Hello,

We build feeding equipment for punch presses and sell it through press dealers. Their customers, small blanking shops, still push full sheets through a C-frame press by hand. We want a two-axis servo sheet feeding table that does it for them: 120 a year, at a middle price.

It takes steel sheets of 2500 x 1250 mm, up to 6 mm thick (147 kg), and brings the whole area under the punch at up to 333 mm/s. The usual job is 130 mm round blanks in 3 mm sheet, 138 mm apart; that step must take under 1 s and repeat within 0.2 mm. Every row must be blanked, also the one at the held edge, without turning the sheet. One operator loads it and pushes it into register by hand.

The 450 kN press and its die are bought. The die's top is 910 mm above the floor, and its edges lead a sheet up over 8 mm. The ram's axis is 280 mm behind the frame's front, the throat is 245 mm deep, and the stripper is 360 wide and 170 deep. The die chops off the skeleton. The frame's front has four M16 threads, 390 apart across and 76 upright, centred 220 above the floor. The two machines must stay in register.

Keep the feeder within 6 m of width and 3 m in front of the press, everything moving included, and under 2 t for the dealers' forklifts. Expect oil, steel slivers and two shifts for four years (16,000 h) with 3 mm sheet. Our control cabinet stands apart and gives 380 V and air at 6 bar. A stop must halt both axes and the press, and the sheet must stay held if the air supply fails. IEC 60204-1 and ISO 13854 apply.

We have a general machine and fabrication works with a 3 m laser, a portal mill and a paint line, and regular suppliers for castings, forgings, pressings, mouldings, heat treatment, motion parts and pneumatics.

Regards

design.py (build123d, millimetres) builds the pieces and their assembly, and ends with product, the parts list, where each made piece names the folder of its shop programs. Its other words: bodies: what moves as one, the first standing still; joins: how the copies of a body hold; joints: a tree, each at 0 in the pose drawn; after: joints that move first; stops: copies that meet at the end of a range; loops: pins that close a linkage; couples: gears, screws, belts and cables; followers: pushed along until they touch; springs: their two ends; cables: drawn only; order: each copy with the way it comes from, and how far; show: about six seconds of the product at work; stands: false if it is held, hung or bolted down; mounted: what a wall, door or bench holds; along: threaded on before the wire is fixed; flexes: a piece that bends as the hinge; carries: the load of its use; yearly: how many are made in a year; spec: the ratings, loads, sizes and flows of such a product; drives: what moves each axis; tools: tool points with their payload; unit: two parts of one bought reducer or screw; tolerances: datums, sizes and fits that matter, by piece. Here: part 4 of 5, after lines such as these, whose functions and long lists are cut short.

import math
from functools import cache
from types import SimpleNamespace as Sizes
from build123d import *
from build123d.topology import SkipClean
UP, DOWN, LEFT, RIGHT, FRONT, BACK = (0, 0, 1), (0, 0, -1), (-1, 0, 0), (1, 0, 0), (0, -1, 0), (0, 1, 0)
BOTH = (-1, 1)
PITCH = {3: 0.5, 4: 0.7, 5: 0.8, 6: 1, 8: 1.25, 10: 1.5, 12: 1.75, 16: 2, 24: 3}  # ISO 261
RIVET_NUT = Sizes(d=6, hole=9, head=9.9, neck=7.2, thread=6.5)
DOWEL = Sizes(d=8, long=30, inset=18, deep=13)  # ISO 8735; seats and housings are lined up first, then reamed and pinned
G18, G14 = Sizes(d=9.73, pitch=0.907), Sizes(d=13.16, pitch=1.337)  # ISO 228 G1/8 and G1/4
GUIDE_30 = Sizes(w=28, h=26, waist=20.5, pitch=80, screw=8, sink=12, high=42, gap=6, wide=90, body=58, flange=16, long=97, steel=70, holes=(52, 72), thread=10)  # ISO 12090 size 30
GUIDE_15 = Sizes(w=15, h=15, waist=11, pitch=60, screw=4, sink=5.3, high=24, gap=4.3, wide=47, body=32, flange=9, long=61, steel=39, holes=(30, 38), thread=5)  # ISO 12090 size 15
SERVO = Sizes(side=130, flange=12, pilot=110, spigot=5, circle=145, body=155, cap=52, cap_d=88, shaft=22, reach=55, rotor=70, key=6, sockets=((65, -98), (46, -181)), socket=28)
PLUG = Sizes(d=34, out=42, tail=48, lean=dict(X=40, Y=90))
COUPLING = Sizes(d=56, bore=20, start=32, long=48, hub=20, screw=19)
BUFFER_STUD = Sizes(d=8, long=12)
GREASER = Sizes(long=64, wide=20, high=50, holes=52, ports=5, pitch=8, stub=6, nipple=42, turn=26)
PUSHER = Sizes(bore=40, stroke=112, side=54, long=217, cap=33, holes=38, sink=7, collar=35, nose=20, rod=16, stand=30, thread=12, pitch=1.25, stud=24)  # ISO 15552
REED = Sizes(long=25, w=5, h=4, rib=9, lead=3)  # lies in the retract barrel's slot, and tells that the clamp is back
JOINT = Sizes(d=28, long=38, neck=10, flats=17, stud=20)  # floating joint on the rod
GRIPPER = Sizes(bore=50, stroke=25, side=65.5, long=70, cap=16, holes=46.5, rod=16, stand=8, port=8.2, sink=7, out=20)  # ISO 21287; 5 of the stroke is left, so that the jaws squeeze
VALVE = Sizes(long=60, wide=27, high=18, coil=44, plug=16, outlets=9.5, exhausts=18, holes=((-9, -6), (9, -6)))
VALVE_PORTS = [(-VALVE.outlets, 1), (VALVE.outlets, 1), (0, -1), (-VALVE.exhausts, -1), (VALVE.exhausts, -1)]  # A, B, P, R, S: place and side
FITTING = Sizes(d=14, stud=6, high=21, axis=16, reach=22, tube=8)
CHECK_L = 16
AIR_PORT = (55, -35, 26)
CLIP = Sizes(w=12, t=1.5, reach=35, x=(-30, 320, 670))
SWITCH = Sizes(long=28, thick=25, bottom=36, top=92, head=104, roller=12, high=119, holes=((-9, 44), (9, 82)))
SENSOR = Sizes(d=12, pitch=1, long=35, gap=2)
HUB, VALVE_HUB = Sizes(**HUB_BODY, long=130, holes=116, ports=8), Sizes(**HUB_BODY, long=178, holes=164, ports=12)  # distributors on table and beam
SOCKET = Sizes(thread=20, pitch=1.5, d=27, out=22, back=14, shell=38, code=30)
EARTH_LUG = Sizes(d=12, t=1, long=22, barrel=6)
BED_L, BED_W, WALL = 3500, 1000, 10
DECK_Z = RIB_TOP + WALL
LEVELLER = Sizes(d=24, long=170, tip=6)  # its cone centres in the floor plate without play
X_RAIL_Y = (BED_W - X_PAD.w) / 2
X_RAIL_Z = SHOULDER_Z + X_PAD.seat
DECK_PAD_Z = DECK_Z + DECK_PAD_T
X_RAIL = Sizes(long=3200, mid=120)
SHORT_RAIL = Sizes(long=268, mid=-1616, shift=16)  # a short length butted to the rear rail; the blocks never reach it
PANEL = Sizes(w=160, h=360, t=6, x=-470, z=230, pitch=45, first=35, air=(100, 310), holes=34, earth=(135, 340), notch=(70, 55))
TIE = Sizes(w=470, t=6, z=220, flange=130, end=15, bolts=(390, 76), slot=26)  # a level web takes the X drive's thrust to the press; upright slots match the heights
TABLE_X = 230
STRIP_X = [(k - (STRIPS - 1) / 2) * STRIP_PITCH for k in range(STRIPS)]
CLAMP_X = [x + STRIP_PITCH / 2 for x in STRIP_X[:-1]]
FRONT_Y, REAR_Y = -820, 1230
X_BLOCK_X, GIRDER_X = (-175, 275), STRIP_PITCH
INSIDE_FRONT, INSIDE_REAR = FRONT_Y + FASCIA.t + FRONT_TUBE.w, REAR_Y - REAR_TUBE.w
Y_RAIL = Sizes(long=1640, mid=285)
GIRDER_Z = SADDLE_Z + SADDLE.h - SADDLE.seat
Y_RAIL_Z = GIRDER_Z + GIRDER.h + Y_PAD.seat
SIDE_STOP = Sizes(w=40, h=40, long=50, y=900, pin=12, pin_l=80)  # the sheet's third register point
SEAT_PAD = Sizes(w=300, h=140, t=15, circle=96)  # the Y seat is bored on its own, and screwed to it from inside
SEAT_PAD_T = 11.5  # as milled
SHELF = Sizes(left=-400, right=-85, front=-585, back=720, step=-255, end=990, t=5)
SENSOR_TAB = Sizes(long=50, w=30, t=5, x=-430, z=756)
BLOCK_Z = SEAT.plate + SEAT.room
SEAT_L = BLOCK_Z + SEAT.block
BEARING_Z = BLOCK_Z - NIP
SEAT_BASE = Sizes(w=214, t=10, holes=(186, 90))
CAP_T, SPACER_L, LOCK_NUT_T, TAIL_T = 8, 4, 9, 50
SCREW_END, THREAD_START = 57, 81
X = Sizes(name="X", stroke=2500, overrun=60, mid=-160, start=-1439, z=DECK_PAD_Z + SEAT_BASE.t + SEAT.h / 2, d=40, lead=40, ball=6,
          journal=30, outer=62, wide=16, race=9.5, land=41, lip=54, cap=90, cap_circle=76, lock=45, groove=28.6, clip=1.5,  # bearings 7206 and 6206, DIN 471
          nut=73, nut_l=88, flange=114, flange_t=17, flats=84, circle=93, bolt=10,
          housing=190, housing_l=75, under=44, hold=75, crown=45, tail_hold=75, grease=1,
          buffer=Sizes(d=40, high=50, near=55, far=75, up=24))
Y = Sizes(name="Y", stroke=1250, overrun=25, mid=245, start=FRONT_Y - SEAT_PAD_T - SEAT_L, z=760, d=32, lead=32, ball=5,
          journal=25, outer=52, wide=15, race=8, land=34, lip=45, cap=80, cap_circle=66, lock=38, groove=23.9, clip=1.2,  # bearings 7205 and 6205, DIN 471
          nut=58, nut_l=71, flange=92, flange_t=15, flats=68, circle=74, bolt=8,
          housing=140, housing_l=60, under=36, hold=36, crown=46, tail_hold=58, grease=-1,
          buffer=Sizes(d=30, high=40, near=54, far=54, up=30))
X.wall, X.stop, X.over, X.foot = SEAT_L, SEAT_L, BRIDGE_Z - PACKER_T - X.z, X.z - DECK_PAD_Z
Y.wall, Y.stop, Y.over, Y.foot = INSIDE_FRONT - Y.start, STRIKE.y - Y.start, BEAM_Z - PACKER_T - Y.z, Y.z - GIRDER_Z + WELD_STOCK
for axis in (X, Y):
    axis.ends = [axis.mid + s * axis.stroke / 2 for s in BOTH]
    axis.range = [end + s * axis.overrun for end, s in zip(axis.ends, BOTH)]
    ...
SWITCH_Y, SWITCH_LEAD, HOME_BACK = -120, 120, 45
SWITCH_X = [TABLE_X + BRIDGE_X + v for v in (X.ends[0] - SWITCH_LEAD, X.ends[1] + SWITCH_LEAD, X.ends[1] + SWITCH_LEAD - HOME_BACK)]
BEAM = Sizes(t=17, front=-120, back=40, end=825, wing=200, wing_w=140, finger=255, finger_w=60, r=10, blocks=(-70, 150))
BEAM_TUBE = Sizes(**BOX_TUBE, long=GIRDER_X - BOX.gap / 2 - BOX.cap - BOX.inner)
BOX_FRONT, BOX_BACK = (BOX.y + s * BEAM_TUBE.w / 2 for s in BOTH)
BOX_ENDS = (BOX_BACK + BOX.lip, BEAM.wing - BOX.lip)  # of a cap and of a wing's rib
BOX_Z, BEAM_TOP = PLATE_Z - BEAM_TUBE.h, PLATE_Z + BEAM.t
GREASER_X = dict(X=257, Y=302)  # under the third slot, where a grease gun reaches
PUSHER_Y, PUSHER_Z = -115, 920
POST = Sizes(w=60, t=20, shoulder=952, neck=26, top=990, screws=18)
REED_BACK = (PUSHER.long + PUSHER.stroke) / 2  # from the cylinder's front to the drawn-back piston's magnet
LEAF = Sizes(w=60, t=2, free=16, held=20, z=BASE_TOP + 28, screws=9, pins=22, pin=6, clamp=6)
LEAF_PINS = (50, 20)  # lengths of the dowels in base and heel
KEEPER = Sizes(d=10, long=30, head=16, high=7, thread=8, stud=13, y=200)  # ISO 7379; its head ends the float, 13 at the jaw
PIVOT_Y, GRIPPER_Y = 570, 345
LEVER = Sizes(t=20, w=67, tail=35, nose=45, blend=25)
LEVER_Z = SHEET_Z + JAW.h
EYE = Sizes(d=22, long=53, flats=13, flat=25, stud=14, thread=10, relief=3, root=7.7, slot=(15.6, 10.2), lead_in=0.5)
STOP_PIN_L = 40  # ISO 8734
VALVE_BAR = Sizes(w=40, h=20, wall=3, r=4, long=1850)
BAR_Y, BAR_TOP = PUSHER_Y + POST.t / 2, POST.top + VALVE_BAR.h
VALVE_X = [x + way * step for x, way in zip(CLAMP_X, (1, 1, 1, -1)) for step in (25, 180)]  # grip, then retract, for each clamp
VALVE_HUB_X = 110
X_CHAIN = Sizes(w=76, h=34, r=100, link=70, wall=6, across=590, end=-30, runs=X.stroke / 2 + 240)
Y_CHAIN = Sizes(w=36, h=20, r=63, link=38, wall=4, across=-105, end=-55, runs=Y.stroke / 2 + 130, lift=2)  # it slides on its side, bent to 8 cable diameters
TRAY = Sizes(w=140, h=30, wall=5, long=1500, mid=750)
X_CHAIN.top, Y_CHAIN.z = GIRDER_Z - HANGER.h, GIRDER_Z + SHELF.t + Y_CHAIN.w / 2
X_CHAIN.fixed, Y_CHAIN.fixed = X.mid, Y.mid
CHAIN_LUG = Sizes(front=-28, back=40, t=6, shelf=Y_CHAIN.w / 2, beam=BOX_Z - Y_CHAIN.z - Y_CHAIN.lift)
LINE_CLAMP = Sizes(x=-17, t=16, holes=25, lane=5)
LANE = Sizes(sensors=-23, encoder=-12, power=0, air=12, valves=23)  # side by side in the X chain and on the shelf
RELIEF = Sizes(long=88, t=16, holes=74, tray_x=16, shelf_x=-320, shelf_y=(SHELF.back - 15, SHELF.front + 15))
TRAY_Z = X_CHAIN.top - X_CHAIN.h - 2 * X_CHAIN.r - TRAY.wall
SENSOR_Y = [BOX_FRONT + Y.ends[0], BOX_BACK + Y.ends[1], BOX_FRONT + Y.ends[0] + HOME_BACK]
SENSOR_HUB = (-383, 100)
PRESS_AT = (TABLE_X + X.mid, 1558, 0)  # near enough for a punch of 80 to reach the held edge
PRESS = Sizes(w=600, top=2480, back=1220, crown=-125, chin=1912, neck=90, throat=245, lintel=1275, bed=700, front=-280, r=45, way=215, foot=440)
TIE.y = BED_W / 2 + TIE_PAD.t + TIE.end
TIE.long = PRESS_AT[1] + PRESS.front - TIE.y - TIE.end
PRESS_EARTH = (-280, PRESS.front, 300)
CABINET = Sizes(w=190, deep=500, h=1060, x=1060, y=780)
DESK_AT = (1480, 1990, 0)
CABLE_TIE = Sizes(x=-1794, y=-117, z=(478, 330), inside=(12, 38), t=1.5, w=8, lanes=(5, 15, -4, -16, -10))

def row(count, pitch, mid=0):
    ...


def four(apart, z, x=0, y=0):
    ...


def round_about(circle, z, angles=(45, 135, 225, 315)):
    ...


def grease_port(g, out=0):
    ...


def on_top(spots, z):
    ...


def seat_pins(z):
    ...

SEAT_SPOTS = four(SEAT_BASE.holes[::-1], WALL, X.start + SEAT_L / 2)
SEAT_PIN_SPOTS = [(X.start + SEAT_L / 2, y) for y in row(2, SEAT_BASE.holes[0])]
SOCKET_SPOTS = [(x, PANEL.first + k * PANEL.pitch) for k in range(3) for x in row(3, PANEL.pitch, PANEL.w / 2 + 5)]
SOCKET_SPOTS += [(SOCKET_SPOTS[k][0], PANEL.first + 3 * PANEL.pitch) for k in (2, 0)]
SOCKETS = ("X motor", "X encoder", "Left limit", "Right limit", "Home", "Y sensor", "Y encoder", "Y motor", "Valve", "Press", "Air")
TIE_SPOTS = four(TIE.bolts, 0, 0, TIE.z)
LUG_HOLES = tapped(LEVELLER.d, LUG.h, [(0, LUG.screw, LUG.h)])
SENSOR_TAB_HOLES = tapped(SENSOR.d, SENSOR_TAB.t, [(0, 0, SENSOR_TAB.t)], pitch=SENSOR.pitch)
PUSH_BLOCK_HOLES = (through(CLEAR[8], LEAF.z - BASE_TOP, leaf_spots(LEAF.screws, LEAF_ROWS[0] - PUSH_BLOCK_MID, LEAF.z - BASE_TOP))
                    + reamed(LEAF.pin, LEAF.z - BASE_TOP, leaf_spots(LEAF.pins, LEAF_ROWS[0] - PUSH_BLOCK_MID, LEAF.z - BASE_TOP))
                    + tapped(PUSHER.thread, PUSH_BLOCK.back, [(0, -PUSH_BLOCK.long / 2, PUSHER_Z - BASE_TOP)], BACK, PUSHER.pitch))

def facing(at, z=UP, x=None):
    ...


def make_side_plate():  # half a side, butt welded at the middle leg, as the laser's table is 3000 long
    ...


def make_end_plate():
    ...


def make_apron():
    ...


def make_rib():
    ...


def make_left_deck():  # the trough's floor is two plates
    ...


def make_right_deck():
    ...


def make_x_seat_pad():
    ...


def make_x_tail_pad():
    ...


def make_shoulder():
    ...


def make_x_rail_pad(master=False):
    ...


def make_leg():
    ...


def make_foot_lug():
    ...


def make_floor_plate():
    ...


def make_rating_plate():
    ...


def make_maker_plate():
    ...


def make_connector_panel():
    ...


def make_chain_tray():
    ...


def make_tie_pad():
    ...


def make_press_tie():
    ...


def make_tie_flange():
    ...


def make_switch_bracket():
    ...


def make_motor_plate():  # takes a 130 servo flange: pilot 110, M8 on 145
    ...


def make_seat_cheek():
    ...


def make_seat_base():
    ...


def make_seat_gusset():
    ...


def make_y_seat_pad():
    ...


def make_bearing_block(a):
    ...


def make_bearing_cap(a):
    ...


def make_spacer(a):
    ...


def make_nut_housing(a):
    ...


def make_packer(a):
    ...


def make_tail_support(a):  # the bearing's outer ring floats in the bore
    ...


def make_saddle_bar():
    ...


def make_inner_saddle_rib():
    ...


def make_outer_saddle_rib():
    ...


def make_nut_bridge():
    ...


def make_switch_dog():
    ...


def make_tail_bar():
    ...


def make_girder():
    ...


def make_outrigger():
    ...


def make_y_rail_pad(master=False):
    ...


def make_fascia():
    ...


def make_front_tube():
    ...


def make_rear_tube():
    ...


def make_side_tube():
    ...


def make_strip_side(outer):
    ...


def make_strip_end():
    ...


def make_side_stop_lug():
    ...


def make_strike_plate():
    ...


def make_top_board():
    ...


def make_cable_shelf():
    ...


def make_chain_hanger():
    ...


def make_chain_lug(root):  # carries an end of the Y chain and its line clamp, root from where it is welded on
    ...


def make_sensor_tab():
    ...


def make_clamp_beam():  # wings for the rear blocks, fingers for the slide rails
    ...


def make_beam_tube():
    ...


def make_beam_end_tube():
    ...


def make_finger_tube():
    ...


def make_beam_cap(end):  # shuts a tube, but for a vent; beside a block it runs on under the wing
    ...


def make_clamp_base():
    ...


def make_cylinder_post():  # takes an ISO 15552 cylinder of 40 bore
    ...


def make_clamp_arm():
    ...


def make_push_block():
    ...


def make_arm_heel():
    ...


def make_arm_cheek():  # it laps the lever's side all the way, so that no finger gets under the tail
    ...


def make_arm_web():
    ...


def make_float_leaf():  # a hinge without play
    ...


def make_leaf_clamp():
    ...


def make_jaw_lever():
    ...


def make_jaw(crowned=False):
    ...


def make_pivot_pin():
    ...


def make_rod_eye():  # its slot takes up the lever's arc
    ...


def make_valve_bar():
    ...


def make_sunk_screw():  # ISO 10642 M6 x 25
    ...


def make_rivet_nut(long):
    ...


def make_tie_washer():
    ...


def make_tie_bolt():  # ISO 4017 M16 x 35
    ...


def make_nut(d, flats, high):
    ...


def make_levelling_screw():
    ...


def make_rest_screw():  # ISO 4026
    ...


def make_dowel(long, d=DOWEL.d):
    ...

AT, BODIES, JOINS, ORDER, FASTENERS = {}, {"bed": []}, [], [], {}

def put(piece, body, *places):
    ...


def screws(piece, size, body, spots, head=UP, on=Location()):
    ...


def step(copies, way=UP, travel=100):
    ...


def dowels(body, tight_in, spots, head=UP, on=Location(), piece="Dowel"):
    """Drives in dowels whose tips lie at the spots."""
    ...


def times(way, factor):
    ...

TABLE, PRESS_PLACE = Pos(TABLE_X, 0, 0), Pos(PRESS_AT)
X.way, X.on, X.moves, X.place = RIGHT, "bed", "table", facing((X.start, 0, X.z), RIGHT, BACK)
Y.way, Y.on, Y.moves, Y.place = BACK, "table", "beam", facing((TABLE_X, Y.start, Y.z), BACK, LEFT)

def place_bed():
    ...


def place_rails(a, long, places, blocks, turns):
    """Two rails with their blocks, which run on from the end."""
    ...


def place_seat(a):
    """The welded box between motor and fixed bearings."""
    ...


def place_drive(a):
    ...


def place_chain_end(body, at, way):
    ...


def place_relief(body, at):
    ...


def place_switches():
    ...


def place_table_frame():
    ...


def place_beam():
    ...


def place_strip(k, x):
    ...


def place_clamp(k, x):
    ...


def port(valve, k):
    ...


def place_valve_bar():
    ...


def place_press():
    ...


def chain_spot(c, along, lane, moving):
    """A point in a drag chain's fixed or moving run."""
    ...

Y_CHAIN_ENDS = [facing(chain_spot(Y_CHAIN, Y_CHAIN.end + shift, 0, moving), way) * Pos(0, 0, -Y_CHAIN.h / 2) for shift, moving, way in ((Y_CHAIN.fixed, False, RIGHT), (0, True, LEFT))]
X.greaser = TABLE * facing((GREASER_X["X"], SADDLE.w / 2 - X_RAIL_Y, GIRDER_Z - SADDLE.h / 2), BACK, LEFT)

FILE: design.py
Y.greaser = TABLE * facing((GREASER_X["Y"], BOX_FRONT, BOX_Z + BEAM_TUBE.h / 2), FRONT)
COUPLING_SCREW_Z = (COUPLING.hub / 2, COUPLING.long - COUPLING.hub / 2)
CABINET_PLACE = PRESS_PLACE * Pos(CABINET.x, CABINET.y, 0)
PANEL_PLACE = facing((PANEL.x, BED_W / 2, PANEL.z), RIGHT)
EARTH_PLACE = PANEL_PLACE * Pos(*PANEL.earth, PANEL.t)
BOND_PLACE = PRESS_PLACE * facing(PRESS_EARTH, FRONT, DOWN)
AIR_PLACE = PANEL_PLACE * Pos(*PANEL.air, PANEL.t)
AIR_OUT = AIR_PLACE * facing((-AIR_PORT[0], *AIR_PORT[1:]), LEFT, UP)
SENSOR_HUB_PLACE = TABLE * facing((*SENSOR_HUB, GIRDER_Z + SHELF.t), UP, BACK)
VALVE_HUB_PLACE = TABLE * Pos(VALVE_HUB_X, BAR_Y, BAR_TOP)
VALVES = [TABLE * Pos(x, BAR_Y, BAR_TOP) for x in VALVE_X]
INLETS = [port(valve, 2) * Pos(0, 0, CHECK_L) for valve in VALVES]  # each valve is fed through a check valve
PUSHER_PLACE = facing((0, PUSHER_Y, PUSHER_Z), BACK, LEFT)
REED_PLACE = PUSHER_PLACE * Pos(-PUSHER.side / 2, 0, -REED_BACK)
PUSHER_PORTS = [Pos(0, PUSHER_Y - back, PUSHER_Z + PUSHER.side / 2) for back in (PUSHER.cap / 2, PUSHER.long - PUSHER.cap / 2)]
GRIP_PORTS = [facing((0, GRIPPER_Y - GRIPPER.side / 2, LEVER_Z + LEVER.t + z), FRONT) for z in (GRIPPER.long - GRIPPER.port, GRIPPER.port)]
CLAMPS = range(1, len(CLAMP_X) + 1)

place_bed()
place_rails(X, X_RAIL.long, [Pos(X_RAIL.mid, s * X_RAIL_Y, X_RAIL_Z) for s in BOTH], [TABLE_X + x - X_RAIL.mid for x in X_BLOCK_X], (0, 180))
SHORT_RAIL_PLACE = Pos(SHORT_RAIL.mid, X_RAIL_Y, X_RAIL_Z)

ORDER.extend([step(put("Short rail", "bed", SHORT_RAIL_PLACE)),
              step(screws("Rail screw", (8, 25), "bed", [(x, 0, GUIDE_30.h - GUIDE_30.sink) for x in row(3, GUIDE_30.pitch, SHORT_RAIL.shift)], on=SHORT_RAIL_PLACE)),
              step(place_seat(X), UP, 200), step(screws("Seat screw", (10, 25), "bed", on_top(SEAT_SPOTS, DECK_PAD_Z + SEAT_BASE.t)), UP, 160),
              dowels("bed", "Left deck-1", on_top(SEAT_PIN_SPOTS, DECK_PAD_Z + SEAT_BASE.t - DOWEL.long))])
place_drive(X)
place_switches()
place_relief("bed", facing((RELIEF.tray_x, X_CHAIN.across, TRAY_Z + TRAY.wall), UP, BACK))
place_table_frame()
for edge in RELIEF.shelf_y:
    place_relief("table", TABLE * Pos(RELIEF.shelf_x, edge, GIRDER_Z + SHELF.t))
place_rails(Y, Y_RAIL.long, [TABLE * facing((s * GIRDER_X, Y_RAIL.mid, Y_RAIL_Z), UP, BACK) for s in BOTH], [y - Y_RAIL.mid for y in BEAM.blocks], (180, 0))
ORDER.extend([*place_chain_end("table", Y_CHAIN_ENDS[0], RIGHT), step(place_seat(Y), FRONT),
              step(screws("Y seat screw", (8, 50), "table", round_about(SEAT_PAD.circle, BLOCK_Z), DOWN, Y.place), FRONT, 160),
              dowels("table", "Y seat pad-1", seat_pins(SEAT_L + SEAT_PAD_T), DOWN, Y.place)])
place_drive(Y)
place_beam()
for number, across in enumerate(STRIP_X, 1):
    place_strip(number, across)
for number, across in enumerate(CLAMP_X, 1):
    place_clamp(number, across)
place_valve_bar()
place_press()
ORDER.append({"put": put("Cable tie", "bed", *[Pos(CABLE_TIE.x, CABLE_TIE.y, z) for z in CABLE_TIE.z]), "in_place": "tied"})


# Cables and air tubes
def line(d, finish, *legs, r=None):
    """legs: (body, corner, corner, ...). Each corner is rounded with the radius r."""
    corners = [(body, Vector(at)) for body, *points in legs for at in points]
    r, points = r or 3.3 * d, []

    def mark(body, at, along):
        if not points or (at - Vector(points[-1][1])).length > 2:
            points.append([body, [round(v, 1) for v in at], [round(v, 3) for v in along]])

    mark(*corners[0], (corners[1][1] - corners[0][1]).normalized())
    for k, ((_, a), (body, b), (_, c)) in enumerate(zip(corners, corners[1:], corners[2:]), 3):
        come, go = (b - a).normalized(), (c - b).normalized()
        back = min(r * math.tan(math.radians(come.get_angle(go) / 2)), (b - a).length * (0.9 if k == 3 else 0.5), (c - b).length * (0.9 if k == len(corners) else 0.5))
        mark(body, b - come * back, come)
        mark(body, b + go * back, go)
    mark(*corners[-1], (corners[-1][1] - corners[-2][1]).normalized())
    return {"d": d, "finish": finish, "through": points}


def spliced(*parts):
    return {**parts[0], "through": [point for part in parts for point in part["through"]]}


def at(place, x=0, y=0, z=0):
    return (place * Pos(x, y, z)).position


def chain_bend(c, lane):
    """The half turn of a drag chain, from its fixed run to its moving one."""
    a, turn = X if c is X_CHAIN else Y, c.end + (c.fixed + c.runs) / 2
    return {"through": [[a.on, list(chain_spot(c, turn, lane, False)), a.way], [a.moves, list(chain_spot(c, turn, lane, True)), times(a.way, -1)]]}


def chain_band(c, side):
    lane = side * (c.w - c.wall) / 2
    bend = chain_bend(c, lane)["through"]
    starts = chain_spot(c, c.end + c.link + c.fixed, lane, False), chain_spot(c, c.end + c.link, lane, True)
    fixed, moving = [[body, list(start), way] for (body, _, way), start in zip(bend, starts)]
    return {"d": 2 * c.wall, "finish": "black plastic", "through": [fixed, *bend, moving]}


def socket(k, out=0):
    return at(PANEL_PLACE, *SOCKET_SPOTS[k], SOCKET.shell + out)


def plug(place, out=0):
    return at(place, PLUG.tail + out, 0, PLUG.out)


def under_bed(k, low):
    """Over the trough's left end, down in a tied bundle, under the bed and up to socket k."""
    end, lane = socket(k, 70 + 22 * k), CABLE_TIE.y + CABLE_TIE.lanes[k]
    return [(-1700, lane, DECK_Z + 16), (CABLE_TIE.x, lane, DECK_Z + 16), (CABLE_TIE.x, lane, low), (-1380, 24 * k - 110, 125 - 14 * (k % 2)), (end.X, 200, 125 - 14 * k),
            (end.X, end.Y, 125 - 14 * k), end, socket(k)]


def to_table(d, finish, start, lane, *onward):
    """Through the X chain, up behind the cable shelf and forward through the strain relief on it."""
    x, y, top = RELIEF.shelf_x + lane, X_CHAIN.across + lane, X_CHAIN.top - X_CHAIN.h / 2
    low = top - 2 * X_CHAIN.r
    corners = ((X_CHAIN.end, y, top), (x, y, top), (x, SHELF.back + 60, top), (x, SHELF.back + 60, IN_RELIEF), (x, SHELF.back - 60, IN_RELIEF))
    return spliced(line(d, finish, ("bed", *start, (-110, y, low), at(TABLE, X_CHAIN.end + X_CHAIN.fixed, y, low)), r=45), chain_bend(X_CHAIN, lane),
                   line(d, finish, ("table", *[at(TABLE, *corner) for corner in corners], *onward), r=44))


def to_beam(finish, start, lane, inner, *onward):
    """On through the Y chain, and up through the second slot."""
    c, x = Y_CHAIN, TABLE_X + RELIEF.shelf_x + lane
    turn = chain_spot(c, c.end + c.fixed - 90 - 1.5 * inner, inner, False)
    return spliced(to_table(8, finish, start, lane, (x, turn.Y, turn.Z), turn, chain_spot(c, c.end + c.fixed, inner, False)), chain_bend(c, inner),
                   line(8, finish, ("beam", *[chain_spot(c, y, inner, True) for y in (c.end, RISER[1])], riser(inner, 790 + inner), *onward), r=40))


def riser(lane, z):
    return at(TABLE, RISER[0] + lane, RISER[1], z)


def grease_lines(a):
    """From an axis's grease block to its four guide blocks and its ball nut."""
    def run(k, out, *corners):
        outlet = [at(a.greaser, row(GREASER.ports, GREASER.pitch)[k], 0, GREASER.high + GREASER.stub + v) for v in (0, out)]
        return line(4, GREASE, (a.moves, *outlet, *[(x, outlet[1].Y if y is None else y, z) for x, y, z in corners]))

    blocks = [[at(place, *grease_port(GUIDE_30, out)) for out in (GREASER.turn, 0)] for place in AT[f"{a.name} block"]]
    nut = [at(a.place * Pos(a.grease * out, 0, a.nut_z), *a.elbow) for out in (60, 8)]
    x, z = nut[0].X, blocks[0][0].Z
    if a is X:
        front_left, rear_left, front_right, rear_right = blocks
        left, right, high = front_left[0].X, front_right[0].X, GIRDER_Z - 9
        return [run(4, 24, (right, None, z), *front_right), run(3, 34, (right, None, z), (left, None, z), *front_left),
                run(2, 44, (x, None, high), (x, nut[0].Y, high), *nut),
                run(1, 54, (x + 6, None, high), (x + 6, 330, high), (x + 6, 380, z), (left, 380, z), *rear_left),
                run(0, 64, (x + 12, None, high), (x + 12, 330, high), (right, 380, z), *rear_right)]
    lines, low = [run(2, 36, (a.greaser.position.X, None, Y.z), (x, None, Y.z), *nut)], BOX_Z - 7
    for s, front, rear in zip(BOTH, blocks[:2], blocks[2:]):
        rise, side = a.greaser.position.X + s * 80, TABLE_X + s * (GIRDER_X - BEAM.wing_w / 2)
        lines += [run(2 + 2 * s, 20, (rise, None, z), (front[1].X, None, z), front[1]),
                  run(2 + s, 28, (rise, None, z), (side, None, z), (side, None, low), (side, rear[0].Y, low), (side, rear[0].Y, z), *rear)]
    return lines


def to_y_motor(d, k, lane, place):
    x, end = RELIEF.shelf_x + lane, plug(place, 52)
    return to_table(d, SHEATH, (socket(k), socket(k, 170)), lane, at(TABLE, x, SHELF.front - 30, IN_RELIEF), at(TABLE, x + 50, INSIDE_FRONT + 50, end.Z),
                    at(TABLE, x + 110, FRONT_Y - 80, end.Z), at(TABLE, -70, end.Y, end.Z), end, plug(place))


def mouth(place, out=0):
    return at(place, 0, 0, FITTING.high + out)


def arm_of(place, side, out=0):
    return at(place, side * (FITTING.reach + out), 0, FITTING.axis)


def hub_port(place, k, up=0, hub=HUB):
    return at(place, row(hub.ports, hub.pitch)[k], 0, hub.high + hub.plug + up)


def clamp_tubes(k, x):
    clamp, grip, retract = TABLE * Pos(x, 0, 0), VALVES[2 * k], VALVES[2 * k + 1]
    for n, fitting in enumerate(GRIP_PORTS):
        outlet, inlet = port(grip, n), clamp * fitting
        crest = (mouth(outlet) + mouth(inlet)) / 2 + (20, -40, 75 + 12 * n)
        yield line(8, AIR, ("beam", mouth(outlet), mouth(outlet, 50), crest), (f"lever {k + 1}", mouth(inlet, 60), mouth(inlet)), r=150)
    for n, fitting in enumerate(PUSHER_PORTS):
        outlet, inlet, high = port(retract, n), clamp * fitting, BAR_TOP + 68 + 14 * n
        back, down = mouth(outlet, 40), arm_of(inlet, 1, 70 + 30 * n) + (0, -55 * (n == 0), 0)
        yield line(8, AIR, ("beam", mouth(outlet), back, (back.X, back.Y, high), (down.X, down.Y, high - 40 * n), down, arm_of(inlet, 1, 22), arm_of(inlet, 1)), r=70)


def coil_lead(k, valve):
    """k counts the valves from the left; the leads run side by side above the bar's rear edge."""
    coil = at(valve, VALVE.long / 2 + VALVE.coil - 16, 10, VALVE.high + VALVE.plug - 6)
    lane = BAR_Y + 28 + 5 * abs(k - 3.5)
    end = hub_port(VALVE_HUB_PLACE, COIL_PORTS[k], hub=VALVE_HUB)
    return line(4, SHEATH, ("beam", coil, (coil.X, lane, coil.Z), (end.X, lane, end.Z + 16), end + (0, 0, 16), end))


def reed_lead(k, x):
    """Along the cylinder, past its post, and along the bar's rear face to the distributor."""
    start, end = at(TABLE * Pos(x, 0, 0) * REED_PLACE, REED.h / 2, 0, REED.long / 2), hub_port(VALVE_HUB_PLACE, REED_PORTS[k], hub=VALVE_HUB)
    side, y, z = TABLE_X + x + POST.w / 2 + REED.lead, BAR_Y + (VALVE_BAR.w + REED.lead) / 2, POST.top + REED_LANES[k]
    return line(REED.lead, SHEATH, ("beam", start, start + (0, 15, 0), (side, start.Y + 45, start.Z), (side, y, start.Z), (side, y, z), (end.X, y, z),
                                    (end.X, y, end.Z + 16), end + (0, 0, 16), end))


SHEATH, AIR, GREASE = "black rubber", "#f23a2c plastic", "#e8e4d0 plastic"
IN_RELIEF, IN_CLIP = GIRDER_Z + SHELF.t + X_CHAIN.h / 2, (BAR_Y - CLIP.reach, POST.top + FITTING.tube / 2)
RISER = (-210, -190)
COIL_PORTS, REED_PORTS, REED_LANES = (5, 4, 3, 2, 9, 8, 7, 6), (0, 1, 10, 11), (12, 6, 6, 12)  # from the left: ports of the valve distributor, and heights on the bar
IN_LUG = (EARTH_LUG.barrel + EARTH_LUG.t) / 2
IN_LINE = sorted(VALVES, key=lambda valve: valve.position.X)
SUPPLY = sorted(INLETS, key=lambda inlet: inlet.position.X)
GLANDS = [Vector(x, SWITCH_Y, DECK_Z + SWITCH.bottom - 8) for x in SWITCH_X]
CABLES = [
    *[chain_band(chain, side) for chain in (X_CHAIN, Y_CHAIN) for side in BOTH],
    line(10, SHEATH, ("bed", *[at(Pos(DESK_AT), 0, y, z) for y, z in ((35, 120), (200, 120), (360, 6))], at(CABINET_PLACE, CABINET.w / 2 + 80, 0, 120), at(CABINET_PLACE, CABINET.w / 2, 0, 120)), r=60),
    line(25, SHEATH, ("bed", *[at(CABINET_PLACE, -CABINET.w / 2 - out, 0, z) for out, z in ((0, 200), (120, 200), (300, 40))], *[at(PRESS_PLACE, PRESS.w / 2 + out, CABINET.y, 300) for out in (140, 0)]), r=120),
    line(8, SHEATH, ("bed", socket(9), socket(9, 90), *[(PRESS_AT[0] - 130, y, TIE.z + z) for y, z in ((760, 7), (1100, 7), (1200, 85), (PRESS_AT[1] + PRESS.front, 85))]), r=60),
    line(5, "#6fa832 plastic", ("bed", *[at(EARTH_PLACE, x, y, IN_LUG) for x, y in ((EARTH_LUG.long, 0), (70, 0), (70, -280))],
                                *[at(BOND_PLACE, x, 0, z) for x, z in ((80, 490), (80, IN_LUG), (EARTH_LUG.long, IN_LUG))]), r=40),  # earth bond to the press
    line(4, SHEATH, ("bed", at(AIR_PLACE, 0, -55, 60), at(AIR_PLACE, 0, -80, 60), socket(10, 52), socket(10))),
    line(4, SHEATH, ("bed", at(AIR_PLACE, -40, 0, 38), at(AIR_PLACE, -40, 0, 98), socket(10, 66), socket(10))),
    line(28, SHEATH, ("bed", *[at(PRESS_PLACE, x, y, PRESS.top + z) for x, y, z in ((-177, 95, 85), (-90, 95, 85), (0, -40, 50), (100, 95, 60), (177, 95, 60))])),  # air to the ram's balancers
    *[line(d, SHEATH, ("bed", plug(place), plug(place, 50), *under_bed(k, low)), r=70) for k, (d, place, low) in enumerate(zip((12, 8), X.plugs, (110, 80)))],
    *[line(6, SHEATH, ("bed", gland, gland - (0, 0, 24), (gland.X, lane, DECK_Z + 4), (-1480, lane, DECK_Z + 4), *under_bed(k, 100 + 12 * k)), r=60)
      for k, gland, lane in zip((2, 3, 4), GLANDS, (-176, -196, -186))],
    to_y_motor(8, 6, LANE.encoder, Y.plugs[1]),
    to_y_motor(12, 7, LANE.power, Y.plugs[0]),
    to_table(8, SHEATH, (socket(5), socket(5, 200)), LANE.sensors, at(SENSOR_HUB_PLACE, HUB.long, 0, 10), at(SENSOR_HUB_PLACE, HUB.long / 2, 0, 10)),
    to_beam(SHEATH, (socket(8), socket(8, 170)), LANE.valves, -LINE_CLAMP.lane, riser(-LINE_CLAMP.lane, 985), riser(190, 985), at(VALVE_HUB_PLACE, 0, -85, 9), at(VALVE_HUB_PLACE, 0, -VALVE_HUB.wide / 2, 9)),
    to_beam(AIR, (arm_of(AIR_OUT, 1), arm_of(AIR_OUT, 1, 120)), LANE.air, LINE_CLAMP.lane, riser(LINE_CLAMP.lane, 965), at(TABLE, -100, *IN_CLIP),
            at(TABLE, CLIP.x[-1] + 40, *IN_CLIP), arm_of(SUPPLY[-1], 1, 10) + (0, -60, 20), arm_of(SUPPLY[-1], 1, 60) + (0, -60, 20), arm_of(SUPPLY[-1], 1, 60), arm_of(SUPPLY[-1], 1)),
    *[line(8, AIR, ("beam", arm_of(a, 1), arm_of(a, 1, 25), arm_of(b, -1, 25), arm_of(b, -1)), r=100) for a, b in zip(SUPPLY, SUPPLY[1:])],
    *[tube for k, x in enumerate(CLAMP_X) for tube in clamp_tubes(k, x)],
    *[coil_lead(k, valve) for k, valve in enumerate(IN_LINE)],
    *[reed_lead(k, x) for k, x in enumerate(CLAMP_X)],
    *[line(4, SHEATH, ("beam", *[at(valve, s * (VALVE.long / 2 + VALVE.coil - 26), 0, VALVE.high + VALVE.plug - 6) for s in BOTH])) for valve in VALVES],  # on to each valve's second coil
    *grease_lines(X), *grease_lines(Y),
    *[line(4, SHEATH, ("table", at(TABLE, SENSOR_TAB.x, y, BOX_Z - SENSOR.gap - SENSOR.long), at(TABLE, SENSOR_TAB.x, y, z),
                       (TABLE_X + SENSOR_TAB.x, *list(hub_port(SENSOR_HUB_PLACE, k, up))[1:]), hub_port(SENSOR_HUB_PLACE, k, up), hub_port(SENSOR_HUB_PLACE, k)))
      for y, k, z, up in zip(SENSOR_Y, (1, 7, 0), (726, 730, 731), (15, 15, 20))],
]


# The pieces
GREY, YELLOW, BLACK, IVORY, ORANGE, BLACKENED = "#a9b9b3 paint", "#f0b400 paint", "#1b1c1e paint", "#e3e3d8 paint", "#f09a1e paint", "blackened steel"
X_GUIDE = "profile rail and carriage 30, flanged, 3200 long, 38.7 kN"
Y_GUIDE = "profile rail and carriage 30, flanged, 1640 long, 38.7 kN"
SLIDE_GUIDE = "profile rail and carriage 15, flanged, 340 long, 11.4 kN"
MOTOR = "AC servo motor 130, 380 V 2 kW, 7.7 N m, 22 N m peak, 2500 rpm, with encoder"
RETRACTOR = "profile air cylinder, bore 40, stroke 112, cushioned, 754 N, with magnetic piston and reed switch 24 V 0.1 A"
GRIP = "compact air cylinder 50 x 25, inside thread M10, 1178 N at 6 bar"
SOLENOID = "pneumatic double solenoid valve 5/2 with manual override, G1/8, 24 V DC 3 W"
LIMIT = "roller plunger limit switch, 24 V 5 A"
PUNCH_PRESS = "C-frame punch press 450 kN with motor 5.5 kW, clutch, brake, and blanking die with scrap cutter"
STAND = "two-hand control stand with emergency stop button"


def made(folder, finish, material="mild steel S235", **more):
    return dict(folder=folder, material=material, finish=finish, **more)


def bought(name, finish, material=None, grams=None, **more):
    return {key: value for key, value in dict(bought=name, finish=finish, material=material, grams=grams, **more).items() if value}


def male(d, at, along, long, pitch=None):
    return {"male": True, "d": d, "pitch": pitch or PITCH[d], "from": at, "to": [a + long * v for a, v in zip(at, along)]}


def female(*thread):
    return {**male(*thread), "male": False}


def threads_of(holes):
    return [female(hole["tap"], hole["at"], hole["along"], hole["tap_depth"] - 2 * hole["pitch"], hole["pitch"]) for hole in holes if "tap" in hole]


def air_port(at, along):
    return female(G18.d, at, along, 8, G18.pitch)


def air_stud(size):
    return [male(size.d, (0, 0, 0), DOWN, FITTING.stud, size.pitch)]


def block_threads(g):
    return [female(g.thread, at, DOWN, g.flange) for at in four(g.holes, g.high)]


def drive_parts(a, bore, screw, nut, bearing):
    """bore: the bearings' size number; then the grams of screw, nut and one bearing."""
    unit = f"ball screw and nut {a.d} x {a.lead}, two starts, preloaded, thread {a.float_z - a.shoulder:.0f} long"
    rings = {f"{a.name} {kind} bearing {ring}": bought(name, "ground steel", "bearing steel", bearing * share)
             for kind, name in (("thrust", f"angular contact ball bearing 720{bore} B-2RS, matched back to back with light preload"), ("tail", f"ball bearing 620{bore}-2RS"))
             for ring, share in (("outer", 0.6), ("inner", 0.4))}
    return {f"{a.name} ball screw": bought(unit, "bright steel", "bearing steel", screw, threads=[male(a.journal, (0, 0, THREAD_START), UP, BEARING_Z - THREAD_START - 1, 1.5)]),
            f"{a.name} ball nut": bought(unit, "grey steel", "bearing steel", nut),
            f"{a.name} lock nut": bought(f"self-locking slotted bearing nut M{a.journal} x 1.5", BLACKENED, "steel", threads=[female(a.journal, (0, 0, 0), UP, LOCK_NUT_T, 1.5)]),
            f"{a.name} circlip": bought(f"shaft circlip DIN 471 {a.journal} x {a.clip}", BLACKENED, "spring steel", flexible=True),
            f"{a.name} buffer": bought(f"urethane buffer {a.buffer.d} x {a.buffer.high}, 80 Shore A, with M8 stud", "black rubber", "TPU", threads=[male(BUFFER_STUD.d, (0, 0, 0), DOWN, BUFFER_STUD.long)]),
            **rings}


PRESS_THREADS = [female(16, (x, PRESS.front, z), BACK, 28) for x, z, _ in TIE_SPOTS] + [female(6, PRESS_EARTH, BACK, 10)]
CAP_THREADS = [female(6, at, DOWN, 16) for at in four((PUSHER.holes, PUSHER.holes), 0)] + [female(G14.d, (0, PUSHER.side / 2, -PUSHER.cap / 2), FRONT, 10, G14.pitch)]
PIECES = {
    "Side plate": made("side_plate", GREY),
    "End plate": made("end_plate", GREY),
    "Apron": made("apron", GREY),
    "Rib": made("rib", GREY),
    "Left deck": made("left_deck", GREY),
    "Right deck": made("right_deck", GREY),
    "Shoulder": made("shoulder", GREY),
    "X rail pad": made("x_rail_pad", GREY),
    "X master pad": made("x_master_pad", GREY),
    "Leg": made("leg", GREY),
    "Foot lug": made("foot_lug", GREY, threads=threads_of(LUG_HOLES)),
    "Floor plate": made("floor_plate", GREY),
    "Rating plate": made("rating_plate", "#14241f paint", "aluminium 5052-H32"),
    "Maker plate": made("maker_plate", "#9db386 paint", "aluminium 5052-H32"),
    "Connector panel": made("connector_panel", GREY),
    "Chain tray": made("chain_tray", GREY),
    "Tie pad": made("tie_pad", GREY),
    "Press tie": made("press_tie", GREY),
    "Tie flange": made("tie_flange", GREY),
    "X seat pad": made("x_seat_pad", GREY),
    "X tail pad": made("x_tail_pad", GREY),
    "Switch bracket": made("switch_bracket", BLACKENED),
    "X motor plate": made("motor_plate", BLACK),
    "Y motor plate": made("motor_plate", YELLOW),
    "X seat cheek": made("seat_cheek", BLACK),
    "Y seat cheek": made("seat_cheek", YELLOW),
    "Seat base": made("seat_base", BLACK),
    "Seat gusset": made("seat_gusset", YELLOW),
    "X bearing block": made("x_bearing_block", BLACK),
    "Y bearing block": made("y_bearing_block", YELLOW),
    "X bearing cap": made("x_bearing_cap", BLACKENED, "steel C45"),
    "X spacer": made("x_spacer", BLACKENED, "steel C45"),
    "X nut housing": made("x_nut_housing", BLACKENED, "steel C45"),
    "X tail support": made("x_tail_support", BLACKENED, "steel C45"),
    "Y bearing cap": made("y_bearing_cap", BLACKENED, "steel C45"),
    "Y spacer": made("y_spacer", BLACKENED, "steel C45"),
    "Y nut housing": made("y_nut_housing", BLACKENED, "steel C45"),
    "Y tail support": made("y_tail_support", BLACKENED, "steel C45"),
    "Saddle bar": made("saddle_bar", YELLOW),
    "Inner saddle rib": made("inner_saddle_rib", YELLOW),
    "Outer saddle rib": made("outer_saddle_rib", YELLOW),
    "Nut bridge": made("nut_bridge", YELLOW),
    "Switch dog": made("switch_dog", BLACKENED),
    "Tail bar": made("tail_bar", YELLOW),
    "Girder": made("girder", YELLOW),
    "Outrigger": made("outrigger", YELLOW),
    "Y rail pad": made("y_rail_pad", YELLOW),
    "Y master pad": made("y_master_pad", YELLOW),
    "Fascia": made("fascia", YELLOW),
    "Front tube": made("front_tube", YELLOW),
    "Rear tube": made("rear_tube", YELLOW),
    "Side tube": made("side_tube", YELLOW),
    "Strip end": made("strip_end", YELLOW),
    "Cable shelf": made("cable_shelf", YELLOW),
    "Chain hanger": made("chain_hanger", YELLOW),
    "Sensor tab": made("sensor_tab", YELLOW, threads=threads_of(SENSOR_TAB_HOLES)),
    "Side stop lug": made("side_stop_lug", YELLOW),
    "Strike plate": made("strike_plate", YELLOW),
    "Y seat pad": made("y_seat_pad", YELLOW),
    "Shelf lug": made("shelf_lug", YELLOW),
    "Left strip tube": made("left_strip_tube", YELLOW),
    "Right strip tube": made("right_strip_tube", YELLOW),
    "Top board": made("top_board", "#4d4b48 plastic", "phenolic laminate"),
    "Clamp beam": made("clamp_beam", BLACK),
    "Beam tube": made("beam_tube", BLACK),
    "Beam end tube": made("beam_end_tube", BLACK),
    "Finger tube": made("finger_tube", BLACK),
    "Beam cap": made("beam_cap", BLACK),
    "Wing rib": made("wing_rib", BLACK),
    "Beam lug": made("beam_lug", BLACK),
    "Clamp base": made("clamp_base", BLACKENED, "steel C45"),
    "Cylinder post": made("cylinder_post", BLACKENED, "structural steel S355"),
    "Clamp arm": made("clamp_arm", BLACKENED, "structural steel S355"),
    "Arm cheek": made("arm_cheek", BLACKENED, "structural steel S355"),
    "Arm heel": made("arm_heel", BLACKENED, "structural steel S355"),
    "Arm web": made("arm_web", BLACKENED, "structural steel S355"),
    "Push block": made("push_block", BLACKENED, "steel C45", threads=threads_of(PUSH_BLOCK_HOLES)),
    "Float leaf": made("float_leaf", BLACKENED, "spring steel"),
    "Leaf clamp": made("leaf_clamp", BLACKENED, "structural steel S355"),
    "Jaw lever": made("jaw_lever", BLACKENED, "structural steel S355"),
    "Jaw": made("jaw", BLACKENED, "alloy steel 42CrMo4"),
    "Upper jaw": made("upper_jaw", BLACKENED, "alloy steel 42CrMo4"),
    "Rod eye": made("rod_eye", BLACKENED, "alloy steel 42CrMo4", threads=[male(EYE.thread, (0, 0, EYE.relief), UP, EYE.stud - EYE.relief)]),
    "X packer": made("x_packer", "ground steel"),
    "Y packer": made("y_packer", "ground steel"),
    "Pivot pin": made("pivot_pin", "ground steel", "case-hardening steel 16MnCr5"),
    "Valve bar": made("valve_bar", "#b5231e paint"),
    "Levelling screw": bought("socket set screw M24 x 170, cone point", BLACKENED, threads=[male(LEVELLER.d, (0, 0, 0), UP, LEVELLER.long)]),
    "Levelling nut": bought("ISO4032 M24", BLACKENED),
    "Rod nut": bought("ISO4035 M12x1.25", "zinc steel"),
    "Sensor nut": bought("lock nut M12 x 1", "nickel", "brass", threads=[female(SENSOR.d, (0, 0, 0), UP, 4, SENSOR.pitch)]),
    "Tie bolt": bought("ISO4017 M16x35", "zinc steel"),
    "Board screw": bought("ISO10642 M6x25", BLACKENED),
    "Board nut": bought("blind rivet nut M6, reduced head, sheet 0.5-3, steel", "zinc steel", threads=[female(6, (0, 0, -14.5), UP, RIVET_NUT.thread)]),
    "Frame nut": bought("blind rivet nut M6, reduced head, sheet 3-5.5, steel", "zinc steel", threads=[female(6, (0, 0, -17), UP, RIVET_NUT.thread)]),
    "Tie washer": bought("wedge lock washer pair M16, 17 x 30.7 x 3.4", "zinc steel", "steel"),
    "Stop pin": bought("hardened dowel pin ISO 8734 8 x 40", "ground steel", "bearing steel"),
    "Side stop pin": bought("hardened dowel pin ISO 8734 12 x 80", "ground steel", "bearing steel"),
    "Dowel": bought("hardened pull dowel pin ISO 8735 8 x 30", "ground steel", "bearing steel"),
    "Base dowel": bought("hardened dowel pin ISO 8734 6 x 50", "ground steel", "bearing steel"),
    "Heel dowel": bought("hardened dowel pin ISO 8734 6 x 20", "ground steel", "bearing steel"),
    "Rest screw": bought("ISO4026 M8x40", BLACKENED),
    "Rest nut": bought("ISO4032 M8", BLACKENED),
    "Keeper screw": bought("shoulder screw 10 x 30, M8, ISO 7379, 12.9", BLACKENED, "steel", threads=[male(KEEPER.thread, (0, 0, 0), DOWN, KEEPER.stud)]),
    "Pin circlip": bought("shaft circlip DIN 471 10 x 1", BLACKENED, "spring steel", flexible=True),
    "Pivot bush": bought("flanged composite bush 10 x 12 x 12, flange 18", "tin-plated steel", "mild steel strip with sintered bronze and PTFE lining", 4.17),
    "X rail": bought(X_GUIDE, "ground steel", "bearing steel", 14300),
    "Short rail": bought("profile rail 30, 268 long", "ground steel", "bearing steel", 1200),
    "X block": bought(X_GUIDE, "ground steel", "bearing steel", 1090, threads=block_threads(GUIDE_30)),
    "Y rail": bought(Y_GUIDE, "ground steel", "bearing steel", 7150),
    "Y block": bought(Y_GUIDE, "ground steel", "bearing steel", 1090, threads=block_threads(GUIDE_30)),
    "Slide rail": bought(SLIDE_GUIDE, "ground steel", "bearing steel", 550),
    "Slide block": bought(SLIDE_GUIDE, "ground steel", "bearing steel", 170, threads=block_threads(GUIDE_15)),
    "Coupling": bought("clamping disc coupling 56, keyed bores 22 and 20, 25 N m", "aluminium", "aluminium", 260, threads=[female(5, (COUPLING.screw, -0.75, z), FRONT, 16) for z in COUPLING_SCREW_Z]),
    "Servo case": bought(MOTOR, BLACK, "aluminium", 6400, threads=[male(SERVO.socket, (-out - 4, 0, z), LEFT, 12, 1.5) for out, z in SERVO.sockets]),
    "Servo rotor": bought(MOTOR, "bright steel", "steel", 2400),
    "Motor plug": bought("keyed angled circular plug M28, 3 poles and earth, 500 V 25 A", "#2b2d30 paint", "zinc", 120, threads=[female(SERVO.socket, (0, 0, 0), UP, 13, 1.5)]),
    "Encoder plug": bought("keyed angled circular plug M28, 15 poles, 60 V 5 A", "#2b2d30 paint", "zinc", 120, threads=[female(SERVO.socket, (0, 0, 0), UP, 13, 1.5)]),
    "Grease block": bought("progressive grease divider, one nipple DIN 71412, five outlets for 4 mm line", "aluminium", "aluminium", 170),
    "Brush panel": bought("brush panel for punching tables, nylon tufts in 10 mm board, cut to 390 x 1440", "#161618 plastic", "PVC", 7900),
    "Ball unit": bought("ball transfer unit 30, press-in 45, 250 kg, with tolerance ring", "zinc steel", "steel", 315),
    "Retract front cap": bought(RETRACTOR, BLACK, "aluminium", 230, threads=CAP_THREADS),
    "Retract rear cap": bought(RETRACTOR, BLACK, "aluminium", 210, threads=CAP_THREADS[-1:]),
    "Retract barrel": bought(RETRACTOR, "anodised aluminium", "aluminium", 340, threads=[female(6, at, UP, 20) for at in four((PUSHER.holes, PUSHER.holes), PUSHER.cap - PUSHER.long)]),
    "Retract switch": bought(RETRACTOR, "black plastic", "PA6", 1),
    "Retract rod": bought(RETRACTOR, "chrome", "steel C45", 385, threads=[male(PUSHER.thread, (0, 0, PUSHER.stand + PUSHER.stroke), UP, PUSHER.stud, PUSHER.pitch)]),
    "Floating joint": bought("floating joint for piston rods, M12 x 1.25, 4.4 kN", BLACKENED, "steel", 150,
                             threads=[female(PUSHER.thread, (0, 0, 0), UP, JOINT.stud, PUSHER.pitch), male(PUSHER.thread, (0, 0, JOINT.long), UP, JOINT.stud, PUSHER.pitch)]),
    "Grip cylinder": bought(GRIP, "anodised aluminium", "aluminium", 590, threads=[air_port((0, -GRIPPER.side / 2, z), BACK) for z in (GRIPPER.port, GRIPPER.long - GRIPPER.port)]),
    "Grip rod": bought(GRIP, "stainless steel", "stainless steel", 95, threads=[female(EYE.thread, (0, 0, 0), UP, 16)]),
    "Valve body": bought(SOLENOID, "aluminium", "aluminium", 66, threads=[air_port((x, s * VALVE.wide / 2, VALVE.high / 2), (0, -s, 0)) for x, s in VALVE_PORTS]),
    "Valve coil": bought(SOLENOID, "black plastic", "PA6", 55),
    "Straight fitting": bought("push-in fitting G1/8, 8 mm tube, straight", "nickel", "brass", 16, threads=air_stud(G18)),
    "Elbow fitting": bought("push-in elbow G1/8, 8 mm tube, swivelling", "nickel", "brass", 18, threads=air_stud(G18)),
    "Tee fitting": bought("push-in branch tee G1/8, 8 mm tube, swivelling", "nickel", "brass", 22, threads=air_stud(G18)),
    "Flow control": bought("one-way flow control elbow G1/4, 8 mm tube, swivelling", "nickel", "brass", 40, threads=air_stud(G14)),
    "Silencer": bought("sintered silencer G1/8 with exhaust throttle", "brass", "brass", 8, threads=air_stud(G18)),
    "Check valve": bought("non-return valve G1/8, male and female", "nickel", "brass", 16, threads=air_stud(G18) + [air_port((0, 0, CHECK_L), DOWN)]),
    "Tube clip": bought("stand-off clip for 8 mm tube", "zinc steel", "steel"),
    "Air unit": bought("air service unit G1/8: lockable shut-off, filter regulator 0.5 to 9 bar, gauge with low-pressure contact, 24 V soft-start and dump valve", "aluminium", "aluminium", 720,
                       threads=[air_port((s * AIR_PORT[0], *AIR_PORT[1:]), (-s, 0, 0)) for s in BOTH]),
    "Limit switch": bought(LIMIT, "#23262e paint", "zinc", 130),
    "Switch head": bought(LIMIT, "#b4c8e6 paint", "zinc", 30),
    "Switch plunger": bought(LIMIT, "bright steel", "steel", 15),
    "Proximity switch": bought("inductive proximity switch M12, 4 mm, 24 V PNP", "nickel", "brass", 30, threads=[male(SENSOR.d, (0, 0, 0), DOWN, SENSOR.long, SENSOR.pitch)]),
    "Distributor": bought("sensor and actuator distributor, 8 x M8 with plugs, two signals each, 24 V 6 A", "black plastic", "PA6", 90),
    "Valve distributor": bought("sensor and actuator distributor, 12 x M8 with plugs, two signals each, 24 V 6 A", "black plastic", "PA6", 125),
    "Earth lug": bought("crimp ring terminal M6, 4-6 mm2", "tin", "copper"),
    **{f"{name} socket": bought(f"keyed circular panel socket M20 with back shell and cable gland, coding {k}, "
                                + ("3 poles and earth, 500 V 25 A" if "motor" in name else "24 poles, 60 V 4 A" if name == "Valve" else "19 poles, 60 V 5 A"),
                                "nickel", "zinc", 45, threads=[male(SOCKET.thread, (0, 0, 0), DOWN, SOCKET.back, SOCKET.pitch)]) for k, name in enumerate(SOCKETS, 1)},
    "Line clamp": bought("cable clamp block, strain relief for two 8 mm lines", "black plastic", "PA6"),
    "Cable tie": bought("cable tie 8 x 250, nylon", "white plastic", "PA6", flexible=True),
    "Strain relief": bought("cable clamp block, strain relief for one 12 mm and four 8 mm lines", "black plastic", "PA6"),
    "X chain end": bought("end bracket of cable carrier 28 x 64, R100", "black plastic", "PA6"),
    "Y chain end": bought("end bracket of cable carrier 14 x 28, R63", "black plastic", "PA6"),
    "Press frame": bought(PUNCH_PRESS, IVORY, "steel", 2380000, threads=PRESS_THREADS),
    "Press ram": bought(PUNCH_PRESS, IVORY, "steel", 260000),
    "Press pitman": bought(PUNCH_PRESS, "#26272b paint", "steel", 70000),
    "Press platen": bought(PUNCH_PRESS, ORANGE, "steel", 125000),
    "Press guard": bought(PUNCH_PRESS, ORANGE, "steel", 3900),
    "Press dial": bought(PUNCH_PRESS, BLACK, "aluminium", 400),
    "Press pointer": bought(PUNCH_PRESS, IVORY, "aluminium", 30),
    "Press bolt": bought(PUNCH_PRESS, BLACKENED, "steel", 60),
    "Press screw": bought(PUNCH_PRESS, BLACKENED, "steel", 4),
    "Press knockout": bought(PUNCH_PRESS, BLACKENED, "steel", 5000),
    "Press knockout bar": bought(PUNCH_PRESS, BLACKENED, "steel", 1800),
    "Press balancer": bought(PUNCH_PRESS, IVORY, "steel", 9000),
    "Press motor": bought(PUNCH_PRESS, "#8b8fa3 paint", "steel", 68000),
    "Press oiler": bought(PUNCH_PRESS, "#77787c paint", "steel", 3500),
    "Press grease pump": bought(PUNCH_PRESS, "#3c4034 paint", "steel", 3000),
    "Lower die": bought(PUNCH_PRESS, "#5c5c57 paint", "steel", 300000),
    "Upper die": bought(PUNCH_PRESS, "#5c5c57 paint", "steel", 93000),
    "Stripper": bought(PUNCH_PRESS, "#5c5c57 paint", "steel", 8000),
    "Die pad": bought(PUNCH_PRESS, "#a3202b plastic", "TPU", 125),
    "Press switch box": bought("switch box of the press, 380 V, with isolator, breaker and contactors", IVORY, "steel", 45000),
    "Control stand": bought(STAND, ORANGE, "steel", 24000),
    "Stop button": bought(STAND, "red plastic", "PC", 60),
    "Hand button": bought(STAND, "black plastic", "PC", 30),
    **drive_parts(X, 6, 24500, 2300, 200),
    **drive_parts(Y, 5, 8900, 1150, 130),
    **{name: bought(f"ISO4762 M{d}x{long}", BLACKENED) for name, (d, long) in FASTENERS.items()},
}


def copies(name, piece):
    return [place * piece for place in AT[name]]

if __name__ == "__main__":
    assembly = Compound(children=[
        *copies("Side plate", make_side_plate()),  # Side plate
        *copies("End plate", make_end_plate()),  # End plate
        *copies("Apron", make_apron()),  # Apron
        *copies("Rib", make_rib()),  # Rib
        *copies("Left deck", make_left_deck()),  # Left deck
        *copies("Right deck", make_right_deck()),  # Right deck
        *copies("Shoulder", make_shoulder()),  # Shoulder
        *copies("X rail pad", make_x_rail_pad()),  # X rail pad
        *copies("X master pad", make_x_rail_pad(True)),  # X master pad
        *copies("Leg", make_leg()),  # Leg
        *copies("Foot lug", make_foot_lug()),  # Foot lug
        *copies("Floor plate", make_floor_plate()),  # Floor plate
        *copies("Rating plate", make_rating_plate()),  # Rating plate
        *copies("Maker plate", make_maker_plate()),  # Maker plate
        *copies("Connector panel", make_connector_panel()),  # Connector panel
        *copies("Chain tray", make_chain_tray()),  # Chain tray
        *copies("Tie pad", make_tie_pad()),  # Tie pad
        *copies("Press tie", make_press_tie()),  # Press tie
        *copies("Tie flange", make_tie_flange()),  # Tie flange
        *copies("X seat pad", make_x_seat_pad()),  # X seat pad
        *copies("X tail pad", make_x_tail_pad()),  # X tail pad
        *copies("Switch bracket", make_switch_bracket()),  # Switch bracket
        *copies("X motor plate", make_motor_plate()),  # X motor plate
        *copies("Y motor plate", make_motor_plate()),  # Y motor plate
        *copies("X seat cheek", make_seat_cheek()),  # X seat cheek
        *copies("Y seat cheek", make_seat_cheek()),  # Y seat cheek
        *copies("Seat base", make_seat_base()),  # Seat base
        *copies("Seat gusset", make_seat_gusset()),  # Seat gusset
        *copies("X bearing block", make_bearing_block(X)),  # X bearing block
        *copies("Y bearing block", make_bearing_block(Y)),  # Y bearing block
        *copies("X bearing cap", make_bearing_cap(X)),  # X bearing cap
        *copies("X spacer", make_spacer(X)),  # X spacer
        *copies("X nut housing", make_nut_housing(X)),  # X nut housing
        *copies("X tail support", make_tail_support(X)),  # X tail support
        *copies("Y bearing cap", make_bearing_cap(Y)),  # Y bearing cap
        *copies("Y spacer", make_spacer(Y)),  # Y spacer
        *copies("Y nut housing", make_nut_housing(Y)),  # Y nut housing
        *copies("Y tail support", make_tail_support(Y)),  # Y tail support
        *copies("Saddle bar", make_saddle_bar()),  # Saddle bar
        *copies("Inner saddle rib", make_inner_saddle_rib()),  # Inner saddle rib
        *copies("Outer saddle rib", make_outer_saddle_rib()),  # Outer saddle rib
        *copies("Nut bridge", make_nut_bridge()),  # Nut bridge
        *copies("Switch dog", make_switch_dog()),  # Switch dog
        *copies("Tail bar", make_tail_bar()),  # Tail bar
        *copies("Girder", make_girder()),  # Girder
        *copies("Outrigger", make_outrigger()),  # Outrigger
        *copies("Y rail pad", make_y_rail_pad()),  # Y rail pad
        *copies("Y master pad", make_y_rail_pad(True)),  # Y master pad
        *copies("Fascia", make_fascia()),  # Fascia
        *copies("Front tube", make_front_tube()),  # Front tube
        *copies("Rear tube", make_rear_tube()),  # Rear tube
        *copies("Side tube", make_side_tube()),  # Side tube
        *copies("Strip end", make_strip_end()),  # Strip end
        *copies("Cable shelf", make_cable_shelf()),  # Cable shelf
        *copies("Chain hanger", make_chain_hanger()),  # Chain hanger
        *copies("Sensor tab", make_sensor_tab()),  # Sensor tab
        *copies("Side stop lug", make_side_stop_lug()),  # Side stop lug
        *copies("Strike plate", make_strike_plate()),  # Strike plate
        *copies("Y seat pad", make_y_seat_pad()),  # Y seat pad
        *copies("Shelf lug", make_chain_lug(CHAIN_LUG.shelf)),  # Shelf lug
        *copies("Left strip tube", make_strip_side(-1)),  # Left strip tube
        *copies("Right strip tube", make_strip_side(1)),  # Right strip tube
        *copies("Top board", make_top_board()),  # Top board
        *copies("Clamp beam", make_clamp_beam()),  # Clamp beam
        *copies("Beam tube", make_beam_tube()),  # Beam tube
        *copies("Beam end tube", make_beam_end_tube()),  # Beam end tube
        *copies("Finger tube", make_finger_tube()),  # Finger tube
        *copies("Beam cap", make_beam_cap(BOX_ENDS[0])),  # Beam cap
        *copies("Wing rib", make_beam_cap(BOX_ENDS[1])),  # Wing rib
        *copies("Beam lug", make_chain_lug(CHAIN_LUG.beam)),  # Beam lug
        *copies("Clamp base", make_clamp_base()),  # Clamp base
        *copies("Cylinder post", make_cylinder_post()),  # Cylinder post
        *copies("Clamp arm", make_clamp_arm()),  # Clamp arm
        *copies("Arm cheek", make_arm_cheek()),  # Arm cheek
        *copies("Arm heel", make_arm_heel()),  # Arm heel
        *copies("Arm web", make_arm_web()),  # Arm web
        *copies("Push block", make_push_block()),  # Push block
        *copies("Float leaf", make_float_leaf()),  # Float leaf
        *copies("Leaf clamp", make_leaf_clamp()),  # Leaf clamp
        *copies("Jaw lever", make_jaw_lever()),  # Jaw lever
        *copies("Jaw", make_jaw()),  # Jaw
        *copies("Upper jaw", make_jaw(True)),  # Upper jaw
        *copies("Rod eye", make_rod_eye()),  # Rod eye
        *copies("X packer", make_packer(X)),  # X packer
        *copies("Y packer", make_packer(Y)),  # Y packer
        *copies("Pivot pin", make_pivot_pin()),  # Pivot pin
        *copies("Valve bar", make_valve_bar()),  # Valve bar
        *copies("Levelling screw", make_levelling_screw()),  # Levelling screw
        *copies("Levelling nut", make_nut(24, 36, 21.5)),  # Levelling nut
        *copies("Rod nut", make_nut(12, 18, 6)),  # Rod nut
        *copies("Sensor nut", make_nut(12, 17, 4)),  # Sensor nut
        *copies("Tie bolt", make_tie_bolt()),  # Tie bolt
        *copies("Board screw", make_sunk_screw()),  # Board screw
        *copies("Board nut", make_rivet_nut(14.5)),  # Board nut
        *copies("Frame nut", make_rivet_nut(17)),  # Frame nut
        *copies("Tie washer", make_tie_washer()),  # Tie washer
        *copies("Stop pin", make_dowel(STOP_PIN_L)),  # Stop pin
        *copies("Side stop pin", make_dowel(SIDE_STOP.pin_l, SIDE_STOP.pin)),  # Side stop pin
        *copies("Dowel", make_dowel(DOWEL.long)),  # Dowel
        *copies("Base dowel", make_dowel(LEAF_PINS[0], LEAF.pin)),  # Base dowel
        *copies("Heel dowel", make_dowel(LEAF_PINS[1], LEAF.pin)),  # Heel dowel
        *copies("Rest screw", make_rest_screw()),  # Rest screw
        *copies("Rest nut", make_nut(8, 13, 6.8)),  # Rest nut
